Subject: Towed lawn roller for our garden range

Hello,

Our customers own a lawn tractor or a quad and want to press down frost heave and molehills in spring and firm new seed beds. We need a towed, fillable lawn roller for them. They will fill it at home with tap water or dry sand and store it empty in the shed over winter. We expect to sell 10,000 a year. It sits at the cheap end of our range, so cost matters a lot.

It should roll a strip at least 850 mm wide. Empty, it may weigh no more than 20 kg, so that one person can move it; filled with water, it should weigh at least 70 kg. It has to pass a 1.25 m garden gate and slide under a shelf 350 mm above the floor. It ships on a 1.2 m pallet, so no piece in the carton may be longer than that, and the buyer finishes the assembly with ordinary spanners.

The towing vehicles have a flat drawbar with a half-inch (12.7 mm) pin, 200 to 300 mm above the ground. Speed is up to 8 km/h. A jerk of 1 kN at the hitch, pulling or pushing, must not bend anything for good. Nobody will grease it.

A garden hose 25 mm across must go into the filling opening. A full roller left in the sun may warm by 30 °C and must neither leak nor bulge. Before frost it must drain to less than 0.2 litres.

The ends must not cut the turf in turns. On damp soil, no more than 8 mm of earth may stay stuck to the roller. On dry, stony ground, whatever removes the earth must be well out of the way. Everything is used in the wet, so the outside needs protection from rust.

Regards,
Garden products purchasing

## Design

**What the weight and the shelf leave open**

The brief asks for under 20 kg empty and at least 70 kg full, so the ballast has to supply over 50 kg. That sets the drum. The shelf caps the diameter at 350 mm, and the gate caps the overall width at 1,250 mm, of which bearings and frame take about 50 mm a side.

I first try a 250 mm drum, which is light. Even 1,150 mm long it holds only 55 L, and about a tenth of that stays air when it is filled lying down. With some 17 kg of steel it ends near 67 kg and misses. A 345 mm drum holds plenty, but its larger shell and heads add about 2 kg and use up the 20 kg limit. I settle on 300 mm by 1,000 mm.

The shell is 1.2 mm DC01 sheet, rolled from a plain rectangle and closed by one butt weld, dressed flush. The heads are 1.5 mm DC01. At 10,000 a year a drawing tool pays, so each head is a pressed pan with a 10 mm rim radius, so that no sharp edge meets the turf in a turn. The pan's neck slides into the shell, and a 30° joggle stops the shell's end and leaves a groove for the weld.

**Warm water in a closed drum**

Filled level, the drum takes 62 of its 69 L and keeps 7 L of air. Warming by 30 °C adds about 0.10 bar from the heated air, 0.07 from the expanding water and 0.08 from vapour, so about 0.25 bar. On a head that is 0.025 × π × 148.8² = 1,740 N.

Two short stub axles would save more than a kilogram, but then each head stands alone. As a flat clamped disc it would see 0.75 × 0.025 × 148.8² / 1.5² = 185 MPa, about the yield of this sheet. So one 20 mm S235 bar runs right through and ties the heads together. A 60 mm hub plate, 3 mm thick, spreads its pull into each thin head. A ring rib stiffens the panel. I estimate about 85 MPa at the hub plates, still to be tested.

**Where the water goes in and out**

A port in the shell would print the lawn, so it goes in one head. That head has a smaller sunk panel and therefore a wide flat rim, and the port sits in this rim, 117 mm off the axis. Rolled to the top, it lets the drum fill to 62 L. Rolled to the bottom, it leaves 1.5 L, and most of that runs out when the other end is lifted.

The socket is a turned S235 ring with a G1 thread and about 30 mm of opening. It is welded from outside, clear of its seal face, and ends flush with the head's inside so that it forms no dam. A bought polypropylene plug squeezes a 2 mm EPDM washer by 0.4 mm, so the thread need not seal.

**Bearings nobody greases**

The ballast rests on the lawn through the shell. The bearings carry only the pull, the side thrust in turns and part of the frame. Ball bearings would need seals against mud and add cost; steel on steel wants grease. I take bought flanged acetal bushes, 14 mm bore. At 1 kN each sees 500 / (13.7 × 20) = 1.8 MPa. At 8 km/h the drum turns at 141 rpm and the journal slides at 0.10 m/s; with an ordinary 250 N draught that gives a PV of 0.05 MPa·m/s, about half the dry limit.

The journal is a separate hardened sleeve, 13.7 mm across, clamped to the axle's end by an M10 bolt. The bolt tightens on the sleeve, so it cannot pinch the bearing. A thrust washer behind the sleeve faces the bearing's flange with 1 mm of float each side. The bearing sits in a turned steel bush welded into the frame.

**Two arms from one shape**

A frame of side tubes, crossbar and tongue needs several tubes and welded corners. Instead, each arm is one tube with its bends in one plane. Turned over, the same arm serves the other side. The two come together in front and lie side by side.

The pull has a long lever: from the bearing's middle to the tube's centre at the neck is about 500 mm. With no help from anything between the arms, 500 N gives 250 N·m. A 25 × 2 mm tube has a section modulus of 770 mm³, so it sees 325 MPa. That rules out S235 and leaves only 30 MPa in hand with S355. A 20 × 2 mm tube would see 540 MPa. In use the drum and the scraper bar brace the arms, and I estimate about 110 MPa.

The rear end is pressed flat to 4 mm and drilled for the bush, which saves a welded lug.

**The hitch**

An inverted U in 2.5 mm S235 slips over both tubes. One M8 bolt clamps each tube, and the walls keep the tubes from swinging about their bolts. The inside is 51 mm for 50 mm of tube, which leaves about 0.5 mm after powder coating.

On top sits a 60 × 5 mm S355 plate, held by two bolts in line so that it cannot swivel. It steps up 35 mm and leaves room for the drawbar beneath. The step costs bending: 1,000 N × 35 mm over 212 mm³ at a bolt hole is 165 MPa. The hole is 15 mm, so the plate can pitch about 17° on the pin. With the frame level its underside is at 200 mm; a 300 mm drawbar uses about 6° of that.

**Earth on the drum**

A blade fixed close to the drum would meet the 8 mm limit but trap stones on dry ground. A sprung or hinged one adds pieces. I drill two pairs of holes in the arms. In the rear pair the blade stands 5.5 mm from the drum; in the front pair, 79 mm. Two M6 screws hold it. The arms converge, so they stand 5.7 mm further out on each side at the rear holes; a saddle-shaped spacer on each screw moves inside the arm to fill that. The blade is folded 2 mm strip, which also makes it a strut. It slopes down towards a drum face that moves down, so earth pushes it away from the drum.

**Coats and order of assembly**

Welded pieces are powder coated after welding, with threads, bearing seats and seal face masked. Bolts, nuts and bright washers are bought with zinc flake; the sleeves and spacers are zinc plated.

1. Weld a hub plate into each head and the socket into its head.
2. Stand the axle and the first head on one table, which sets them flush. Add shell and second head, weld all round, leak test, coat, and fit the plug.
3. Weld the bushes into the arms and the studs to the blade; coat; press in bearings and tube caps.
4. Bring thrust washers, sleeves and arms onto the axle's ends and tighten the axle bolts, which come with threadlocker already on their threads.
5. Slip the channel over the tubes and bolt it, now that the journals have lined up the arms. Add the hitch plate.
6. Drop in the scraper and screw it on.

**Check against the brief**

- Rolled strip, 850 mm: met, 980 mm between the rim radii.
- Empty, 20 kg: met, 17.8 kg. Full, 70 kg: met, 17.8 + 62 = 80 kg filled level.
- Gate, 1.25 m: met, 1,096 mm over the arms. Shelf, 350 mm: met, 300 mm.
- Pallet, 1.2 m: met; the drum with its plug is 1,012 mm long. Spanner assembly: met, as the eight bolts and screws take spanners. Plain axle bolts would also need a bottle of threadlocker, so they are bought with it on their threads. The plug takes a 17 mm hexagon key, which few buyers own, so one goes in the carton. The four hitch nuts are loose pieces the buyer can drop.
- Pin, 12.7 mm: met, 15 mm hole. Drawbar, 200 to 300 mm: met, level at 200 mm and pitched 6° of the possible 17° at 300 mm.
- 1 kN: met by the plate, 165 MPa against a yield of 355. Not shown for the tube: the unbraced 325 MPa leaves out the curvature and thinned wall of its bends, and the braced 110 MPa is an estimate. Before release the braced frame, with the channel's walls, has to be worked out for pulling and pushing. The flattened ends and the bolted joint are to be tested.
- 8 km/h without grease: pressure and speed are within limits; wear is to be tested. An arm bent 1° out loads the bearing's edge until it beds in.
- Hose, 25 mm: met, 30 mm. Dry sand has to run in with that end tipped up; to be tested.
- 30 °C of warming: missed. Filled level, the drum reaches an estimated 0.25 bar, so I set that as its load; 0.2 bar would fall a fifth short. At 0.25 bar the estimated 85 MPa is below yield, still to be tested. But there is no vent. If someone fills the drum tilted and leaves only 1.5 L of air, I estimate 0.55 bar and about 190 MPa, roughly the heads' yield. Before release the plug needs a relief valve that opens only well above 0.25 bar, yet before the heads yield. Still to be worked out are its opening pressure, how it fits in the 4 mm or so between plug and arm, and how it keeps working after sand and mud. The drum's load must then be raised to the valve's pressure and tested; an overfilled drum then loses a little water. The instructions must still say to fill it lying level.
- Draining below 0.2 L: estimated at 0.06 L with the other end raised 10°; to be tested.
- Turf in turns: to be tested.
- Earth, 8 mm: met only in the rear holes, at 5.5 mm. Loose earth can pile up between blade and drum; to be tested.
- Stony ground: met in the front holes, 79 mm clear. There the blade does not scrape, and changing over needs a spanner.
- Rust: the outside is coated; how long that lasts is to be tested. The inside is bare steel and relies on being drained.
- Cost: not costed. It stays open until the pieces and tools are priced for 10,000 a year and purchasing has named a target.

The model does not yet have the relief valve.

design.py (build123d, millimetres) builds the pieces and their assembly, and ends with product, the parts list, where each made piece names the folder of its shop programs. Its other words: bodies: what moves as one, the first standing still; joins: how the copies of a body hold; joints: a tree, each at 0 in the pose drawn; holds_by: the pair that keeps a setting, or hand, or load; flexible: thin and springy; rolls: how it runs on the floor; order: each copy with the way it comes from, and how far; show: about six seconds of the product at work; stands: false if it is held, hung or bolted down; mounted: what a wall, door or bench holds; comes_out: pulls right out; along: threaded on before the wire is fixed; yearly: how many are made in a year; spec: the ratings, loads, sizes and flows of such a product.

FILE: design.py
"""Tow-behind lawn roller: a water-filled steel drum in a bolted tube frame with a pin hitch."""
from math import cos, pi, radians, tan

from build123d import *


# Drum
DRUM_D, DRUM_L = 300, 1000
AXLE_Z = DRUM_D / 2
SHELL_T, HEAD_T = 1.2, 1.5
RIM_R, SEAM_AT = 10, 14  # the heads lie flush with the shell
JOGGLE = 30  # the slope from rim to neck, on which the shell's end stops
HEAD_DEPTH, LEAD_L, LEAD_IN = 23, 5, 1.5  # the neck laps inside the shell and ends in a taper
RIM_PLAY, WELD_PLAY = 0.4, 0.3  # on the diameter: neck in shell, and welded spigots in their holes
HUB_D, HUB_T, HUB_WINDOW = 60, 3, 26  # a plate inside each head, and the head's hole round the axle's weld
PANEL_R, RIB_R = 129, 50  # the sunk panel, and the ring rib in it
RIB_H, RIB_TOP, RIB_SLOPE, RIB_BEND = 3, 4, 6, 5
SHELL_L = DRUM_L - 2 * SEAM_AT
LAP_R, JOGGLE_RUN = (DRUM_D - RIM_PLAY) / 2 - SHELL_T, 1 / tan(radians(JOGGLE))
SKIRT = [(DRUM_D / 2, SHELL_T * JOGGLE_RUN - SEAM_AT), (LAP_R, -RIM_PLAY / 2 * JOGGLE_RUN - SEAM_AT),
         (LAP_R, LEAD_L - HEAD_DEPTH), (LAP_R - LEAD_IN, -HEAD_DEPTH)]

# Fill port in the far head: it opens flush in a widened rim, the lowest face when the drum is stood on that end
FILLER_PANEL_R, PORT_AT = 85, 117
G1_D, G1_CORE, G1_PITCH = 33.25, 30.3, 2.309  # G1 pipe thread to ISO 228
SOCKET_D, SOCKET_H, PORT_D = 42, 7.5, 38
WASHER_D, WASHER_BORE, WASHER_T, SQUEEZE = 42, 30, 2, 0.4
PLUG_L, PLUG_COLLAR, PLUG_AF, PLUG_HEX = 11, 3, 17, 11
SOCKET_L, SOCKET_SPIGOT = SOCKET_H + HEAD_T, PORT_D - WELD_PLAY
SEAT_X, PORT_Z = DRUM_L / 2 + SOCKET_H, AXLE_Z - PORT_AT

# Axle and bearings
AXLE_D, AXLE_LEAD = 20, 1  # one bar through both heads
M10, M10_CORE, TAP_DEPTH, DRILL_DEPTH = 10, 8.5, 22, 28
AXLE_BOLT_L = 55
THRUST_D, THRUST_BORE, THRUST_T = 20, 10.5, 2  # ISO 7089
BEARING_BORE, BEARING_D, BEARING_L, FLANGE_D, FLANGE_T = 14, 16, 21, 22, 1  # ISO 3547 diameters
BEARING_TIGHT, BEARING_PLAY = 0.08, 0.3  # in its seat, and on its journal
JOURNAL_D, JOURNAL_L = BEARING_BORE - BEARING_PLAY, 34
JOURNAL_BORE, CHAMFER = 10.6, 0.3  # the mouth clears the fillet under the bolt's head
BUSH_D, BUSH_L, SPIGOT_L = 22, 19, 6.5
GROOVES, GROOVE_R, GROOVE_PITCH = 5, 1, 3.5
EYE_D, LIP_BORE = 19.5, 15  # the lip is too narrow to pass the axle bolt's head
END_PLAY = 1  # each side
SPIGOT_D = EYE_D - WELD_PLAY
EYE_X = DRUM_L / 2 + THRUST_T + END_PLAY + FLANGE_T + BUSH_L
AXLE_BOLT_X = DRUM_L / 2 + THRUST_T + JOURNAL_L

# Arms; every _Y is measured forward from the axle
TUBE_D, BEND_R = 25, 75
TUBE_WALL = 2
FLAT_L, TAPER_L, TAIL = 44, 30, 16  # the flattened end, its run-out, and its reach behind the axle
TOE_Y, TOE_IN, ELBOW_Y, SWEEP = 65, 4.5, 364, 71
ARM_END_Y = 700
CAP_T, CAP_L, CAP_D, CAP_BORE = 1.5, 12, 18, 15
CAP_RIBS, CAP_RIB_D, CAP_RIB_T = 3, 21.8, 0.8  # they bend over in the tube's bore
ARM_X = EYE_X + TUBE_D / 2
TOE = tan(radians(TOE_IN))
ELBOW_IN = (ELBOW_Y - TOE_Y) * TOE
NECK_Y = ELBOW_Y + (EYE_X - ELBOW_IN) / tan(radians(SWEEP))
ARM_CORNERS = [(0, TOE_Y), (-ELBOW_IN, ELBOW_Y), (-EYE_X, NECK_Y), (-EYE_X, ARM_END_Y)]

# Hitch
M8, M8_HOLE, ARM_BOLT_L, PLATE_BOLT_L = 8, 9, 50, 20
ARM_BOLT_Y, PLATE_BOLT_YS = 637, (737, 781)
M8_WASHER, WASHER_THICK = (16, 8.4), 1.6  # ISO 7089
CHANNEL_Y, CHANNEL_L, CHANNEL_W, CHANNEL_H, CHANNEL_T = 600, 205, 56, 30, 2.5  # it slips over the coated tubes
PLATE_Y, STEP_Y, PIN_Y, NOSE_Y = 712, 803, 902, 924
PLATE_W, PLATE_T, PLATE_CORNER, STEP_H, STEP_ANGLE = 60, 5, 5, 35, 45
PLATE_BEND = 10
PIN_HOLE = 15  # takes a 1/2 inch hitch pin, and pitches 17 degrees each way on it
CHANNEL_TOP = AXLE_Z + TUBE_D / 2 + CHANNEL_T
ARM_BOLTS = [(TUBE_D / 2, ARM_BOLT_Y), (-TUBE_D / 2, ARM_BOLT_Y)]
PLATE_BOLTS = [(0, y) for y in PLATE_BOLT_YS]

# Scraper: two screws hold it in either of two pairs of holes, always the same way up
# In the front holes, as drawn, it stands 79 mm clear of the drum and ties the arms.
# In the rear holes, with its spacers moved inside the arms, it scrapes at a gap of 5.5 mm.
# The blade trails on the descending drum face, and is too short to touch it at any angle.
SCRAPER_Y, SCRAPING_Y, SCRAPER_TILT = 258, 185, 30
BAR_L, BAR_W, BAR_T, NOTCH_L = 990, 36, 2, 32
BAR_FLANGE, BAR_BEND = 28, 5  # folded under along the grain, to stiffen the bar
STUD_D, STUD_L = 12, 44  # thick enough to be tapped
M6, M6_WASHER = 6, (12, 6.4)  # ISO 7089
M6_HOLE, M6_CORE, STUD_TAP, STUD_DRILL, SCREW_L = 6.6, 5, 15, 19, 45
SPACER_L = round((SCRAPER_Y - SCRAPING_Y) * TOE, 1)  # each arm stands so much further out at the rear holes
STUD_HOLES = [((TOE_Y - y) * TOE, y) for y in (SCRAPER_Y, SCRAPING_Y)]
SCRAPER_X = ARM_X + STUD_HOLES[0][0]
BAR_Y = SCRAPER_Y - (SCRAPER_X - (BAR_L - NOTCH_L) / 2) * TOE
NOTCH_RISE = NOTCH_L / 2 * TOE * cos(radians(SCRAPER_TILT))
NOTCH = [(BAR_L / 2 - NOTCH_L, BAR_W / 2), (BAR_L / 2 - NOTCH_L, BAR_W / 2 - STUD_D - NOTCH_RISE),
         (BAR_L / 2, BAR_W / 2 - STUD_D + NOTCH_RISE)]

SIDES = (1, -1)
ALONG_ARM = (90, 0, 0)
UP = (Align.CENTER, Align.CENTER, Align.MIN)
DOWN = (Align.CENTER, Align.CENTER, Align.MAX)


def make_shell():
    """Rolled sheet; its lengthwise butt weld is dressed flush."""
    with BuildPart() as shell:
        Cylinder(DRUM_D / 2, SHELL_L)
        Hole(DRUM_D / 2 - SHELL_T)
    return shell.part


def head_line(panel_r, skirt=SKIRT):
    """A head's outside: ring rib, sunk panel, rounded rim, and a neck that leads into the shell and centres it."""
    crest_in, crest_out = RIB_R - RIB_TOP / 2, RIB_R + RIB_TOP / 2
    with BuildLine() as line:
        FilletPolyline(
            (0, -RIB_H), (crest_in - RIB_SLOPE, -RIB_H), (crest_in, 0), (crest_out, 0),
            (crest_out + RIB_SLOPE, -RIB_H), (panel_r, -RIB_H), (panel_r + RIB_SLOPE, 0), (DRUM_D / 2, 0), *skirt,
            radius=[RIB_BEND] * 6 + [RIM_R, 2 * HEAD_T, HEAD_T, 2 * HEAD_T][:len(skirt)])
    return line.wire()


def pan(outside):
    """Sheet of the heads' thickness, formed to that outside line."""
    with BuildPart() as head:
        with BuildSketch(Plane.XZ):
            with BuildLine():
                add(outside)
                offset(amount=HEAD_T, side=Side.RIGHT)
            make_face()
        revolve(axis=Axis.Z)
    return head.part


def make_head(panel_r=PANEL_R):
    with BuildPart() as head:
        add(pan(head_line(panel_r)))
        Hole(HUB_WINDOW / 2)
    return head.part


def make_filler_head():
    with BuildPart() as head:
        add(make_head(FILLER_PANEL_R))
        with Locations((-PORT_AT, 0)):
            Hole(PORT_D / 2)
    return head.part


def ring(outside, bore, length):
    """A plain washer."""
    with BuildPart() as body:
        Cylinder(outside / 2, length, align=UP)
        Hole(bore / 2)
    return body.part


def make_hub_plate():
    """Spreads the axle's pull into the thin head when the shut drum warms and its pressure rises."""
    return ring(HUB_D, AXLE_D + WELD_PLAY, HUB_T)


def make_fill_socket():
    """G1 weld socket; it stands outside the head, so the weld stays clear of its seal face."""
    with BuildPart() as socket:
        Cylinder(SOCKET_D / 2, SOCKET_H, align=DOWN)
        Cylinder(SOCKET_SPIGOT / 2, SOCKET_L, align=DOWN)
        Hole(G1_D / 2)
        chamfer(socket.edges().group_by(Axis.Z)[-1], CHAMFER)
    return socket.part


def make_plug_washer():
    return ring(WASHER_D, WASHER_BORE, WASHER_T)


def make_plug():
    """Its washer stays on it, in the neck behind the thread."""
    neck = WASHER_T - SQUEEZE
    with BuildPart() as plug:
        Cylinder(WASHER_D / 2, PLUG_COLLAR, align=UP)
        Cylinder(WASHER_BORE / 2, neck, align=DOWN)
        with Locations((0, 0, -neck)):
            Cylinder(G1_D / 2, PLUG_L - neck, align=DOWN)
        with BuildSketch(Plane.XY.offset(PLUG_COLLAR)):
            RegularPolygon(PLUG_AF / 2, 6, major_radius=False)
        extrude(amount=-PLUG_HEX, mode=Mode.SUBTRACT)
    return plug.part


def make_axle():
    """It ends flush with the rims, so axle and first head stand on one table to be tacked."""
    with BuildPart() as axle:
        Cylinder(AXLE_D / 2, DRUM_L)
        chamfer(axle.edges().filter_by(GeomType.CIRCLE), AXLE_LEAD)
        with Locations(*axle.faces().filter_by(Plane.XY)):
            CounterBoreHole(M10_CORE / 2, M10 / 2, TAP_DEPTH, DRILL_DEPTH)
    return axle.part


def make_journal_sleeve():
    """The axle bolt tightens on this sleeve, so it cannot pinch the bearing."""
    with BuildPart() as sleeve:
        Cylinder(JOURNAL_D / 2, JOURNAL_L, align=DOWN)
        Hole(JOURNAL_BORE / 2)
        chamfer(sleeve.edges().filter_by(GeomType.CIRCLE), CHAMFER)
    return sleeve.part


def make_spacer_bush():
    """Ribbed steel housing, welded into the arm's eye; it backs the bearing over its whole length."""
    with BuildPart() as bush:
        with BuildSketch(Plane.XZ) as section:
            Polygon((BEARING_D / 2, -BUSH_L), (BUSH_D / 2, -BUSH_L), (BUSH_D / 2, 0), (SPIGOT_D / 2, 0),
                    (SPIGOT_D / 2, SPIGOT_L), (LIP_BORE / 2, SPIGOT_L), (LIP_BORE / 2, BEARING_L - BUSH_L),
                    (BEARING_D / 2, BEARING_L - BUSH_L), align=None)
            chamfer(section.vertices().group_by(Axis.Y)[0], CHAMFER)
            with Locations((BUSH_D / 2, -BUSH_L / 2)), GridLocations(0, GROOVE_PITCH, 1, GROOVES):
                Circle(GROOVE_R, mode=Mode.SUBTRACT)
        revolve(axis=Axis.Z)
    return bush.part


def make_plain_bearing():
    """Runs dry on the journal sleeve; its flange takes the side thrust."""
    with BuildPart() as bearing:
        Cylinder(FLANGE_D / 2, FLANGE_T, align=DOWN)
        Cylinder((BEARING_D + BEARING_TIGHT) / 2, BEARING_L - FLANGE_T, align=UP)
        Hole(BEARING_BORE / 2)
    return bearing.part


def make_arm():
    """Bent in one plane, so the same arm, turned over, serves the other side."""
    flat_t, flat_w = 2 * TUBE_WALL, pi * (TUBE_D - TUBE_WALL) / 2 + TUBE_WALL
    flat_y = FLAT_L - TAIL
    round_y = flat_y + TAPER_L
    # The flat lies flush with the tube's inner side and is not cranked past it
    flat_at = Plane.XZ.offset(-flat_y) * Pos((flat_t - TUBE_D) / 2, 0)
    round_at = Plane.XZ.offset(-round_y)
    with BuildPart() as arm:
        with BuildLine():
            FilletPolyline((0, round_y), *ARM_CORNERS, radius=BEND_R)
        with BuildSketch(round_at):
            Circle(TUBE_D / 2)
            Circle(TUBE_D / 2 - TUBE_WALL, mode=Mode.SUBTRACT)
        sweep()
        chamfer(arm.faces().sort_by(Axis.Y)[-1].outer_wire().edges(), CHAMFER)
        with BuildSketch(flat_at) as flat:
            SlotOverall(flat_w, flat_t, rotation=90)
        with BuildSketch(round_at):
            Circle(TUBE_D / 2)
        loft()
        with BuildSketch(flat_at):
            SlotOverall(flat_w - flat_t, 0.1, rotation=90)
        with BuildSketch(round_at):
            Circle(TUBE_D / 2 - TUBE_WALL)
        loft(mode=Mode.SUBTRACT)
        extrude(flat.sketch, amount=FLAT_L)  # its end is left square
        with Locations(Plane.ZY.offset(TUBE_D / 2)):
            Hole(EYE_D / 2)
        with Locations(*[Plane(at, z_dir=(1, TOE, 0)) for at in STUD_HOLES]):
            Hole(M6_HOLE / 2, TUBE_D)  # drilled, without the dents that a punch leaves round them
        with Locations((-EYE_X, ARM_BOLT_Y)):
            Hole(M8_HOLE / 2)
    return arm.part


def make_tube_cap():
    with BuildPart() as cap:
        Cylinder(CAP_D / 2, CAP_L, align=DOWN)
        with Locations(*[(0, 0, -CAP_L * (rib + 1) / (CAP_RIBS + 1)) for rib in range(CAP_RIBS)]):
            Cylinder(CAP_RIB_D / 2, CAP_RIB_T)
        Hole(CAP_BORE / 2)
        Cylinder(TUBE_D / 2, CAP_T, align=UP)
    return cap.part


def make_hitch_channel():
    """Inverted U that holds the two arms side by side."""
    with BuildPart() as channel:
        with BuildSketch(Plane.XZ):
            with BuildLine():
                FilletPolyline((-CHANNEL_W / 2, -CHANNEL_H), (-CHANNEL_W / 2, 0), (CHANNEL_W / 2, 0),
                               (CHANNEL_W / 2, -CHANNEL_H), radius=2 * CHANNEL_T)
                offset(amount=CHANNEL_T, side=Side.RIGHT)
            make_face()
        extrude(amount=-CHANNEL_L)
        with Locations((0, -CHANNEL_Y)), Locations(*ARM_BOLTS, *PLATE_BOLTS):
            Hole(M8_HOLE / 2)
    return channel.part


def make_hitch_plate():
    """Steps up from the channel to the towing vehicle's drawbar."""
    foot, length = STEP_Y - PLATE_Y, NOSE_Y - PLATE_Y
    crest = foot + STEP_H / tan(radians(STEP_ANGLE))
    with BuildPart() as plate:
        with BuildSketch(Plane.YZ):
            with BuildLine():
                FilletPolyline((0, 0), (foot, 0), (crest, STEP_H), (length, STEP_H),
                               radius=[PLATE_BEND + PLATE_T, PLATE_BEND])
                offset(amount=PLATE_T, side=Side.LEFT)
            make_face()
        extrude(amount=PLATE_W / 2, both=True)
        fillet(plate.edges().filter_by(Axis.Z), PLATE_CORNER)
        with Locations((0, -PLATE_Y)):
            with Locations(*PLATE_BOLTS):
                Hole(M8_HOLE / 2)
            with Locations((0, PIN_Y)):
                Hole(PIN_HOLE / 2)
    return plate.part


def make_scraper_bar():
    """Folded angle, which is also the strut between the arms; the studs are welded into its notches."""
    with BuildPart() as bar:
        with BuildSketch(Plane.YZ):
            with BuildLine():
                FilletPolyline((-BAR_W / 2, BAR_T / 2), (BAR_W / 2, BAR_T / 2), (BAR_W / 2, BAR_T / 2 - BAR_FLANGE),
                               radius=BAR_BEND + BAR_T)
                offset(amount=BAR_T, side=Side.RIGHT)
            make_face()
        extrude(amount=BAR_L / 2, both=True)
        with BuildSketch():
            Polygon(*NOTCH, (BAR_L / 2, BAR_W / 2), align=None)
            mirror(about=Plane.YZ)
        extrude(amount=BAR_FLANGE, both=True, mode=Mode.SUBTRACT)
    return bar.part


def make_scraper_stud():
    """The screw draws its saddle onto the arm, which keys the bar against turning."""
    with BuildPart() as stud:
        Cylinder(STUD_D / 2, TUBE_D / 2 + STUD_L, align=DOWN)
        CounterBoreHole(M6_CORE / 2, M6 / 2, TUBE_D / 2 + STUD_TAP, TUBE_D / 2 + STUD_DRILL)
        Cylinder(TUBE_D / 2, TUBE_D, rotation=ALONG_ARM, mode=Mode.SUBTRACT)
    return stud.part


def make_scraper_spacer():
    """Hollow on one face and crowned on the other, so it passes the key on between arm and stud."""
    with BuildPart() as spacer:
        add(ring(STUD_D, M6_HOLE, TUBE_D))
        with Locations((0, 0, SPACER_L)):
            Cylinder(TUBE_D / 2, TUBE_D, rotation=ALONG_ARM, mode=Mode.INTERSECT)
        Cylinder(TUBE_D / 2, TUBE_D, rotation=ALONG_ARM, mode=Mode.SUBTRACT)
    return spacer.part


def hexagon(flats, height):
    """A bolt's head or a nut's body, with chamfered corners."""
    with BuildPart() as body:
        Cylinder(flats / 2 / cos(pi / 6), height, align=UP)
        chamfer(body.edges().filter_by(GeomType.CIRCLE), flats / 14)
        with BuildSketch():
            RegularPolygon(flats / 2, 6, major_radius=False)
        extrude(amount=height, mode=Mode.INTERSECT)
    return body.part


def make_bolt(d, length):
    with BuildPart() as bolt:
        Cylinder(d / 2, length, align=DOWN)
        chamfer(bolt.edges().sort_by(Axis.Z)[0], 0.6)
        add(hexagon(*{M6: (10, 4), M8: (13, 5.3), M10: (16, 6.4)}[d]))  # ISO 4017
    return bolt.part


def make_lock_nut():
    with BuildPart() as nut:
        Cylinder(6.1, 9.2, align=UP)  # ISO 7040 M8
        fillet(nut.edges().sort_by(Axis.Z)[-1], 0.9)
        add(hexagon(13, 6.8))
        Hole(M8 / 2)
    return nut.part


def end(side, x, z=AXLE_Z):
    """A place on the right (1) or left (-1) side, with its z outward and its x upward."""
    return Plane((side * x, 0, z), x_dir=(0, 0, 1), z_dir=(side, 0, 0)).location


def on_stud(side, out):
    """A place on a scraper stud's axis, so far outward from the middle of the tube."""
    return Location((side * SCRAPER_X, SCRAPER_Y), side * TOE_IN) * end(side, out)


if __name__ == "__main__":
    arm, lock_nut, under = make_arm(), make_lock_nut(), AXLE_Z - TUBE_D / 2 - WASHER_THICK
    scraper = Location((0, BAR_Y, AXLE_Z), (SCRAPER_TILT, 0, 0))
    assembly = Compound(children=[
        end(1, 0) * make_shell(),  # Shell-1
        end(1, DRUM_L / 2) * make_head(),  # Head-1
        end(-1, DRUM_L / 2) * make_filler_head(),  # Filler head-1
        *[end(s, DRUM_L / 2 - RIB_H - HEAD_T - HUB_T) * make_hub_plate() for s in SIDES],  # Hub plate
        end(-1, SEAT_X, z=PORT_Z) * make_fill_socket(),  # Fill socket-1
        end(-1, SEAT_X, z=PORT_Z) * make_plug_washer(),  # Plug washer-1
        end(-1, SEAT_X + WASHER_T - SQUEEZE, z=PORT_Z) * make_plug(),  # Plug-1
        end(1, 0) * make_axle(),  # Axle-1
        *[end(s, DRUM_L / 2) * ring(THRUST_D, THRUST_BORE, THRUST_T) for s in SIDES],  # Thrust washer
        *[end(s, AXLE_BOLT_X) * make_journal_sleeve() for s in SIDES],  # Journal sleeve
        *[end(s, AXLE_BOLT_X) * make_bolt(M10, AXLE_BOLT_L) for s in SIDES],  # Axle bolt
        *[end(s, EYE_X) * make_spacer_bush() for s in SIDES],  # Spacer bush
        *[end(s, EYE_X - BUSH_L) * make_plain_bearing() for s in SIDES],  # Plain bearing
        Location((ARM_X, 0, AXLE_Z)) * arm,  # Arm-1
        Location((-ARM_X, 0, AXLE_Z), (0, 180, 0)) * arm,  # Arm-2
        *[Location((s * TUBE_D / 2, ARM_END_Y, AXLE_Z), (-90, 0, 0)) * make_tube_cap() for s in SIDES],  # Tube cap
        *[Location((*p, under)) * ring(*M8_WASHER, WASHER_THICK) for p in ARM_BOLTS],  # Washer
        Location((0, CHANNEL_Y, CHANNEL_TOP)) * make_hitch_channel(),  # Hitch channel-1
        Location((0, PLATE_Y, CHANNEL_TOP)) * make_hitch_plate(),  # Hitch plate-1
        *[Location((*p, under), (180, 0, 0)) * make_bolt(M8, ARM_BOLT_L) for p in ARM_BOLTS],  # Arm bolt
        *[Location((*p, AXLE_Z + TUBE_D / 2), (180, 0, 0)) * make_bolt(M8, PLATE_BOLT_L) for p in PLATE_BOLTS],  # Plate bolt
        *[Location((*p, CHANNEL_TOP)) * lock_nut for p in ARM_BOLTS],  # Lock nut
        *[Location((*p, CHANNEL_TOP + PLATE_T)) * lock_nut for p in PLATE_BOLTS],  # Lock nut
        scraper * Location((0, (STUD_D - BAR_W) / 2)) * make_scraper_bar(),  # Scraper bar-1
        *[on_stud(s, 0) * make_scraper_stud() for s in SIDES],  # Scraper stud
        *[on_stud(s, 0) * make_scraper_spacer() for s in SIDES],  # Scraper spacer
        *[on_stud(s, TUBE_D / 2 + SPACER_L) * ring(*M6_WASHER, WASHER_THICK) for s in SIDES],  # Scraper washer
        *[on_stud(s, TUBE_D / 2 + SPACER_L + WASHER_THICK) * make_bolt(M6, SCREW_L) for s in SIDES],  # Scraper screw
    ])


def made(folder, material, finish="#141416 gloss paint"):
    return {"folder": folder, "material": material, "finish": finish}


def fastener(size):
    """Silver zinc flake to ISO 10683, 480 h in salt spray; its 5 microns fit within a 6g thread's allowance."""
    return {"bought": size, "finish": "zinc flake steel"}


def put(way, travel, *copies):
    return {"put": copies, "from": way, "travel": travel}


RIGHT, LEFT, AHEAD, ABOVE, BELOW = [1, 0, 0], [-1, 0, 0], [0, 1, 0], [0, 0, 1], [0, 0, -1]
PLUG_OUT, HALF_TURN = 6 * 360, round(pi * DRUM_D / 2)

product = {
    "name": "Tow-behind lawn roller",
    "yearly": 10000,

    "pieces": {
        # The powder covers only the drum's outside; its bare inside is drained by tipping it on end
        "Shell": made("shell", "steel DC01"),
        "Head": made("head", "steel DC01"),
        "Filler head": made("filler_head", "steel DC01"),
        "Hub plate": made("hub_plate", "mild steel S235"),
        "Fill socket": made("fill_socket", "mild steel S235"),
        "Plug washer": made("plug_washer", "rubber EPDM", "black rubber"),
        "Axle": made("axle", "mild steel S235"),
        "Journal sleeve": made("journal_sleeve", "bolt steel 23MnB4", "zinc steel"),
        "Spacer bush": made("spacer_bush", "mild steel S235"),
        "Arm": made("arm", "structural steel S355"),
        "Hitch channel": made("hitch_channel", "mild steel S235"),
        "Hitch plate": made("hitch_plate", "structural steel S355"),
        "Scraper bar": made("scraper_bar", "structural steel S355"),
        "Scraper stud": made("scraper_stud", "mild steel S235"),
        "Scraper spacer": made("scraper_spacer", "sintered steel", "zinc steel"),
        # A 17 mm hexagon key for the plug goes in the carton; it is not modelled
        "Plug": {"bought": "G1 socket screw plug", "material": "PP", "finish": "black plastic", "grams": 14,
                 "threads": [{"male": True, "d": G1_D, "pitch": G1_PITCH, "from": [0, 0, 0], "to": [0, 0, -PLUG_L]}]},
        "Axle bolt": fastener(f"ISO4017 M10x{AXLE_BOLT_L}"),  # with threadlocker already on its threads; tightened to 20 N m
        "Arm bolt": fastener(f"ISO4017 M8x{ARM_BOLT_L}"),
        "Plate bolt": fastener(f"ISO4017 M8x{PLATE_BOLT_L}"),
        "Lock nut": fastener("ISO7040 M8"),  # tightened to 15 N m on the plate, and 8 N m on the hollow tubes
        "Washer": fastener("ISO7089 M8"),
        "Scraper screw": fastener(f"ISO4017 M6x{SCREW_L}"),  # with a nylon locking patch; tightened to 5 N m
        "Scraper washer": fastener("ISO7089 M6"),
        "Thrust washer": {"bought": "ISO7089 M10", "finish": "black zinc"},
        "Plain bearing": {"bought": f"flanged plain bearing {BEARING_BORE} x {BEARING_D} x {BEARING_L}",
                          "material": "acetal (POM)", "finish": "black plastic"},
        "Tube cap": {"bought": f"ribbed end cap for tube {TUBE_D} x {TUBE_WALL}", "material": "LDPE",
                     "finish": "black plastic", "flexible": True},
    },
    "bodies": {
        "frame": ["Arm-1", "Arm-2"],
        "drum": ["Shell-1", "Head-1", "Filler head-1", "Fill socket-1", "Axle-1", "Hub plate-1", "Hub plate-2",
                 "Thrust washer-1", "Thrust washer-2", "Journal sleeve-1", "Journal sleeve-2",
                 "Axle bolt-1", "Axle bolt-2"],
        "plug": ["Plug-1", "Plug washer-1"],
    },
    "joins": [
        # Continuous, watertight MIG welds; those at the rims fill the joggle and are dressed flush
        ["Head-1", "Shell-1", "weld"], ["Filler head-1", "Shell-1", "weld"],
        ["Hub plate-1", "Head-1", "weld"], ["Hub plate-2", "Filler head-1", "weld"],
        ["Axle-1", "Hub plate-1", "weld"], ["Axle-1", "Hub plate-2", "weld"],
        ["Fill socket-1", "Filler head-1", "weld"],
        # MIG fillets along each stud and round its end
        ["Scraper stud-1", "Scraper bar-1", "weld"], ["Scraper stud-2", "Scraper bar-1", "weld"],
        # A fillet round each spigot, outside the eye
        ["Spacer bush-1", "Arm-1", "weld"], ["Spacer bush-2", "Arm-2", "weld"],
        ["Plain bearing-1", "Spacer bush-1", "press"], ["Plain bearing-2", "Spacer bush-2", "press"],
        ["Tube cap-1", "Arm-1", "press"], ["Tube cap-2", "Arm-2", "press"],
        # Removable threadlocker, which the bolts bring on their threads
        ["Axle bolt-1", "Axle-1", "glue"], ["Axle bolt-2", "Axle-1", "glue"],
    ],
    # The scraper changes its setting by being unbolted, so it has no joint and stays with the frame
    "joints": [
        {"name": "drum", "type": "hinge", "on": "frame", "moves": "drum", "at": [0, 0, AXLE_Z], "axis": RIGHT},
        {"name": "plug", "type": "screw", "on": "drum", "moves": "plug", "at": [-SEAT_X, 0, PORT_Z], "axis": LEFT,
         "pitch": G1_PITCH, "range": [0, PLUG_OUT], "comes_out": True, "holds_by": ["Plug washer-1", "Fill socket-1"]},
    ],
    "rolls": {"along": [0, 1, 0], "wheels": [["drum", "Shell-1"]]},
    "order": [
        {"group": "head", "steps": [{"put": ["Head-1"]}, put(LEFT, 30, "Hub plate-1")]},
        {"group": "filler", "steps": [{"put": ["Filler head-1"]}, put(RIGHT, 30, "Hub plate-2"),
                                      put(LEFT, 30, "Fill socket-1")]},
        {"group": "scraper", "steps": [{"put": ["Scraper bar-1"]}, put(ABOVE, 30, "Scraper stud-1", "Scraper stud-2")]},
        {"group": "plug", "steps": [{"put": ["Plug-1"]}, put(RIGHT, 20, "Plug washer-1")]},
        {"put": ["Axle-1"]},
        put(RIGHT, 40, "@head"),
        put(LEFT, DRUM_L, "Shell-1"),
        put(LEFT, 40, "@filler"),
        put(LEFT, 30, "@plug"),
        {"group": "right arm", "steps": [{"put": ["Arm-1"]}, put(LEFT, 20, "Spacer bush-1"), put(AHEAD, 20, "Tube cap-1"),
                                         put(LEFT, 30, "Plain bearing-1"), put(RIGHT, 40, "Journal sleeve-1")]},
        {"group": "left arm", "steps": [{"put": ["Arm-2"]}, put(RIGHT, 20, "Spacer bush-2"), put(AHEAD, 20, "Tube cap-2"),
                                        put(RIGHT, 30, "Plain bearing-2"), put(LEFT, 40, "Journal sleeve-2")]},
        put(RIGHT, 10, "Thrust washer-1"),
        put(RIGHT, 60, "@right arm"),
        put(RIGHT, 60, "Axle bolt-1"),
        put(LEFT, 10, "Thrust washer-2"),
        put(LEFT, 60, "@left arm"),
        put(LEFT, 60, "Axle bolt-2"),
        put(ABOVE, 40, "Hitch channel-1"),
        put(BELOW, 10, "Washer-1", "Washer-2"),
        put(BELOW, 60, "Arm bolt-1", "Arm bolt-2"),
        put(ABOVE, 30, "Lock nut-1", "Lock nut-2"),
        put(ABOVE, 30, "Hitch plate-1"),
        put(BELOW, 60, "Plate bolt-1", "Plate bolt-2"),
        put(ABOVE, 30, "Lock nut-3", "Lock nut-4"),
        # The scraper drops in where the arms are wider, and slides forward until its saddles seat
        {"put": ["@scraper"], "path": [[0, -40, 0], [0, 0, 200]]},
        *[put([s, TOE, 0], 50, f"Scraper {piece}-{n}") for n, s in enumerate(SIDES, 1)
          for piece in ("spacer", "washer", "screw")],
    ],
    "show": [
        {"move": {"roll": HALF_TURN}, "seconds": 1.5},
        {"move": {"plug": PLUG_OUT}, "seconds": 1},
        {"move": {"plug": 0}, "seconds": 1},
        {"move": {"roll": 3 * HALF_TURN}, "seconds": 2.5, "steady": True},
    ],
    # The hitch plate swivels on the vehicle's drawbar pin, and unhitched the frame lies on the ground
    "stands": False,
    "mounted": ["Hitch plate-1"],
    "spec": {
        "size": [1100, 1075, DRUM_D],
        "grams": 17800,
        "mates": [["Fill socket-1", "G1"]],
        "loads": [*[{"on": "Axle-1", "newtons": 1000, "way": [0, s, 0]} for s in SIDES],
                  {"on": "Scraper bar-1", "newtons": 150, "way": BELOW}, {"in": "Shell-1", "bar": 0.25}],
        "flows": [{"of": "water", "bar": 0.25, "in": [2 - SEAT_X, 0, PORT_Z], "out": [-SHELL_L / 2, 0, PORT_Z],
                   "open": {"plug": PLUG_OUT}, "shut": {"plug": 0}, "bore": 25}],
    },
}
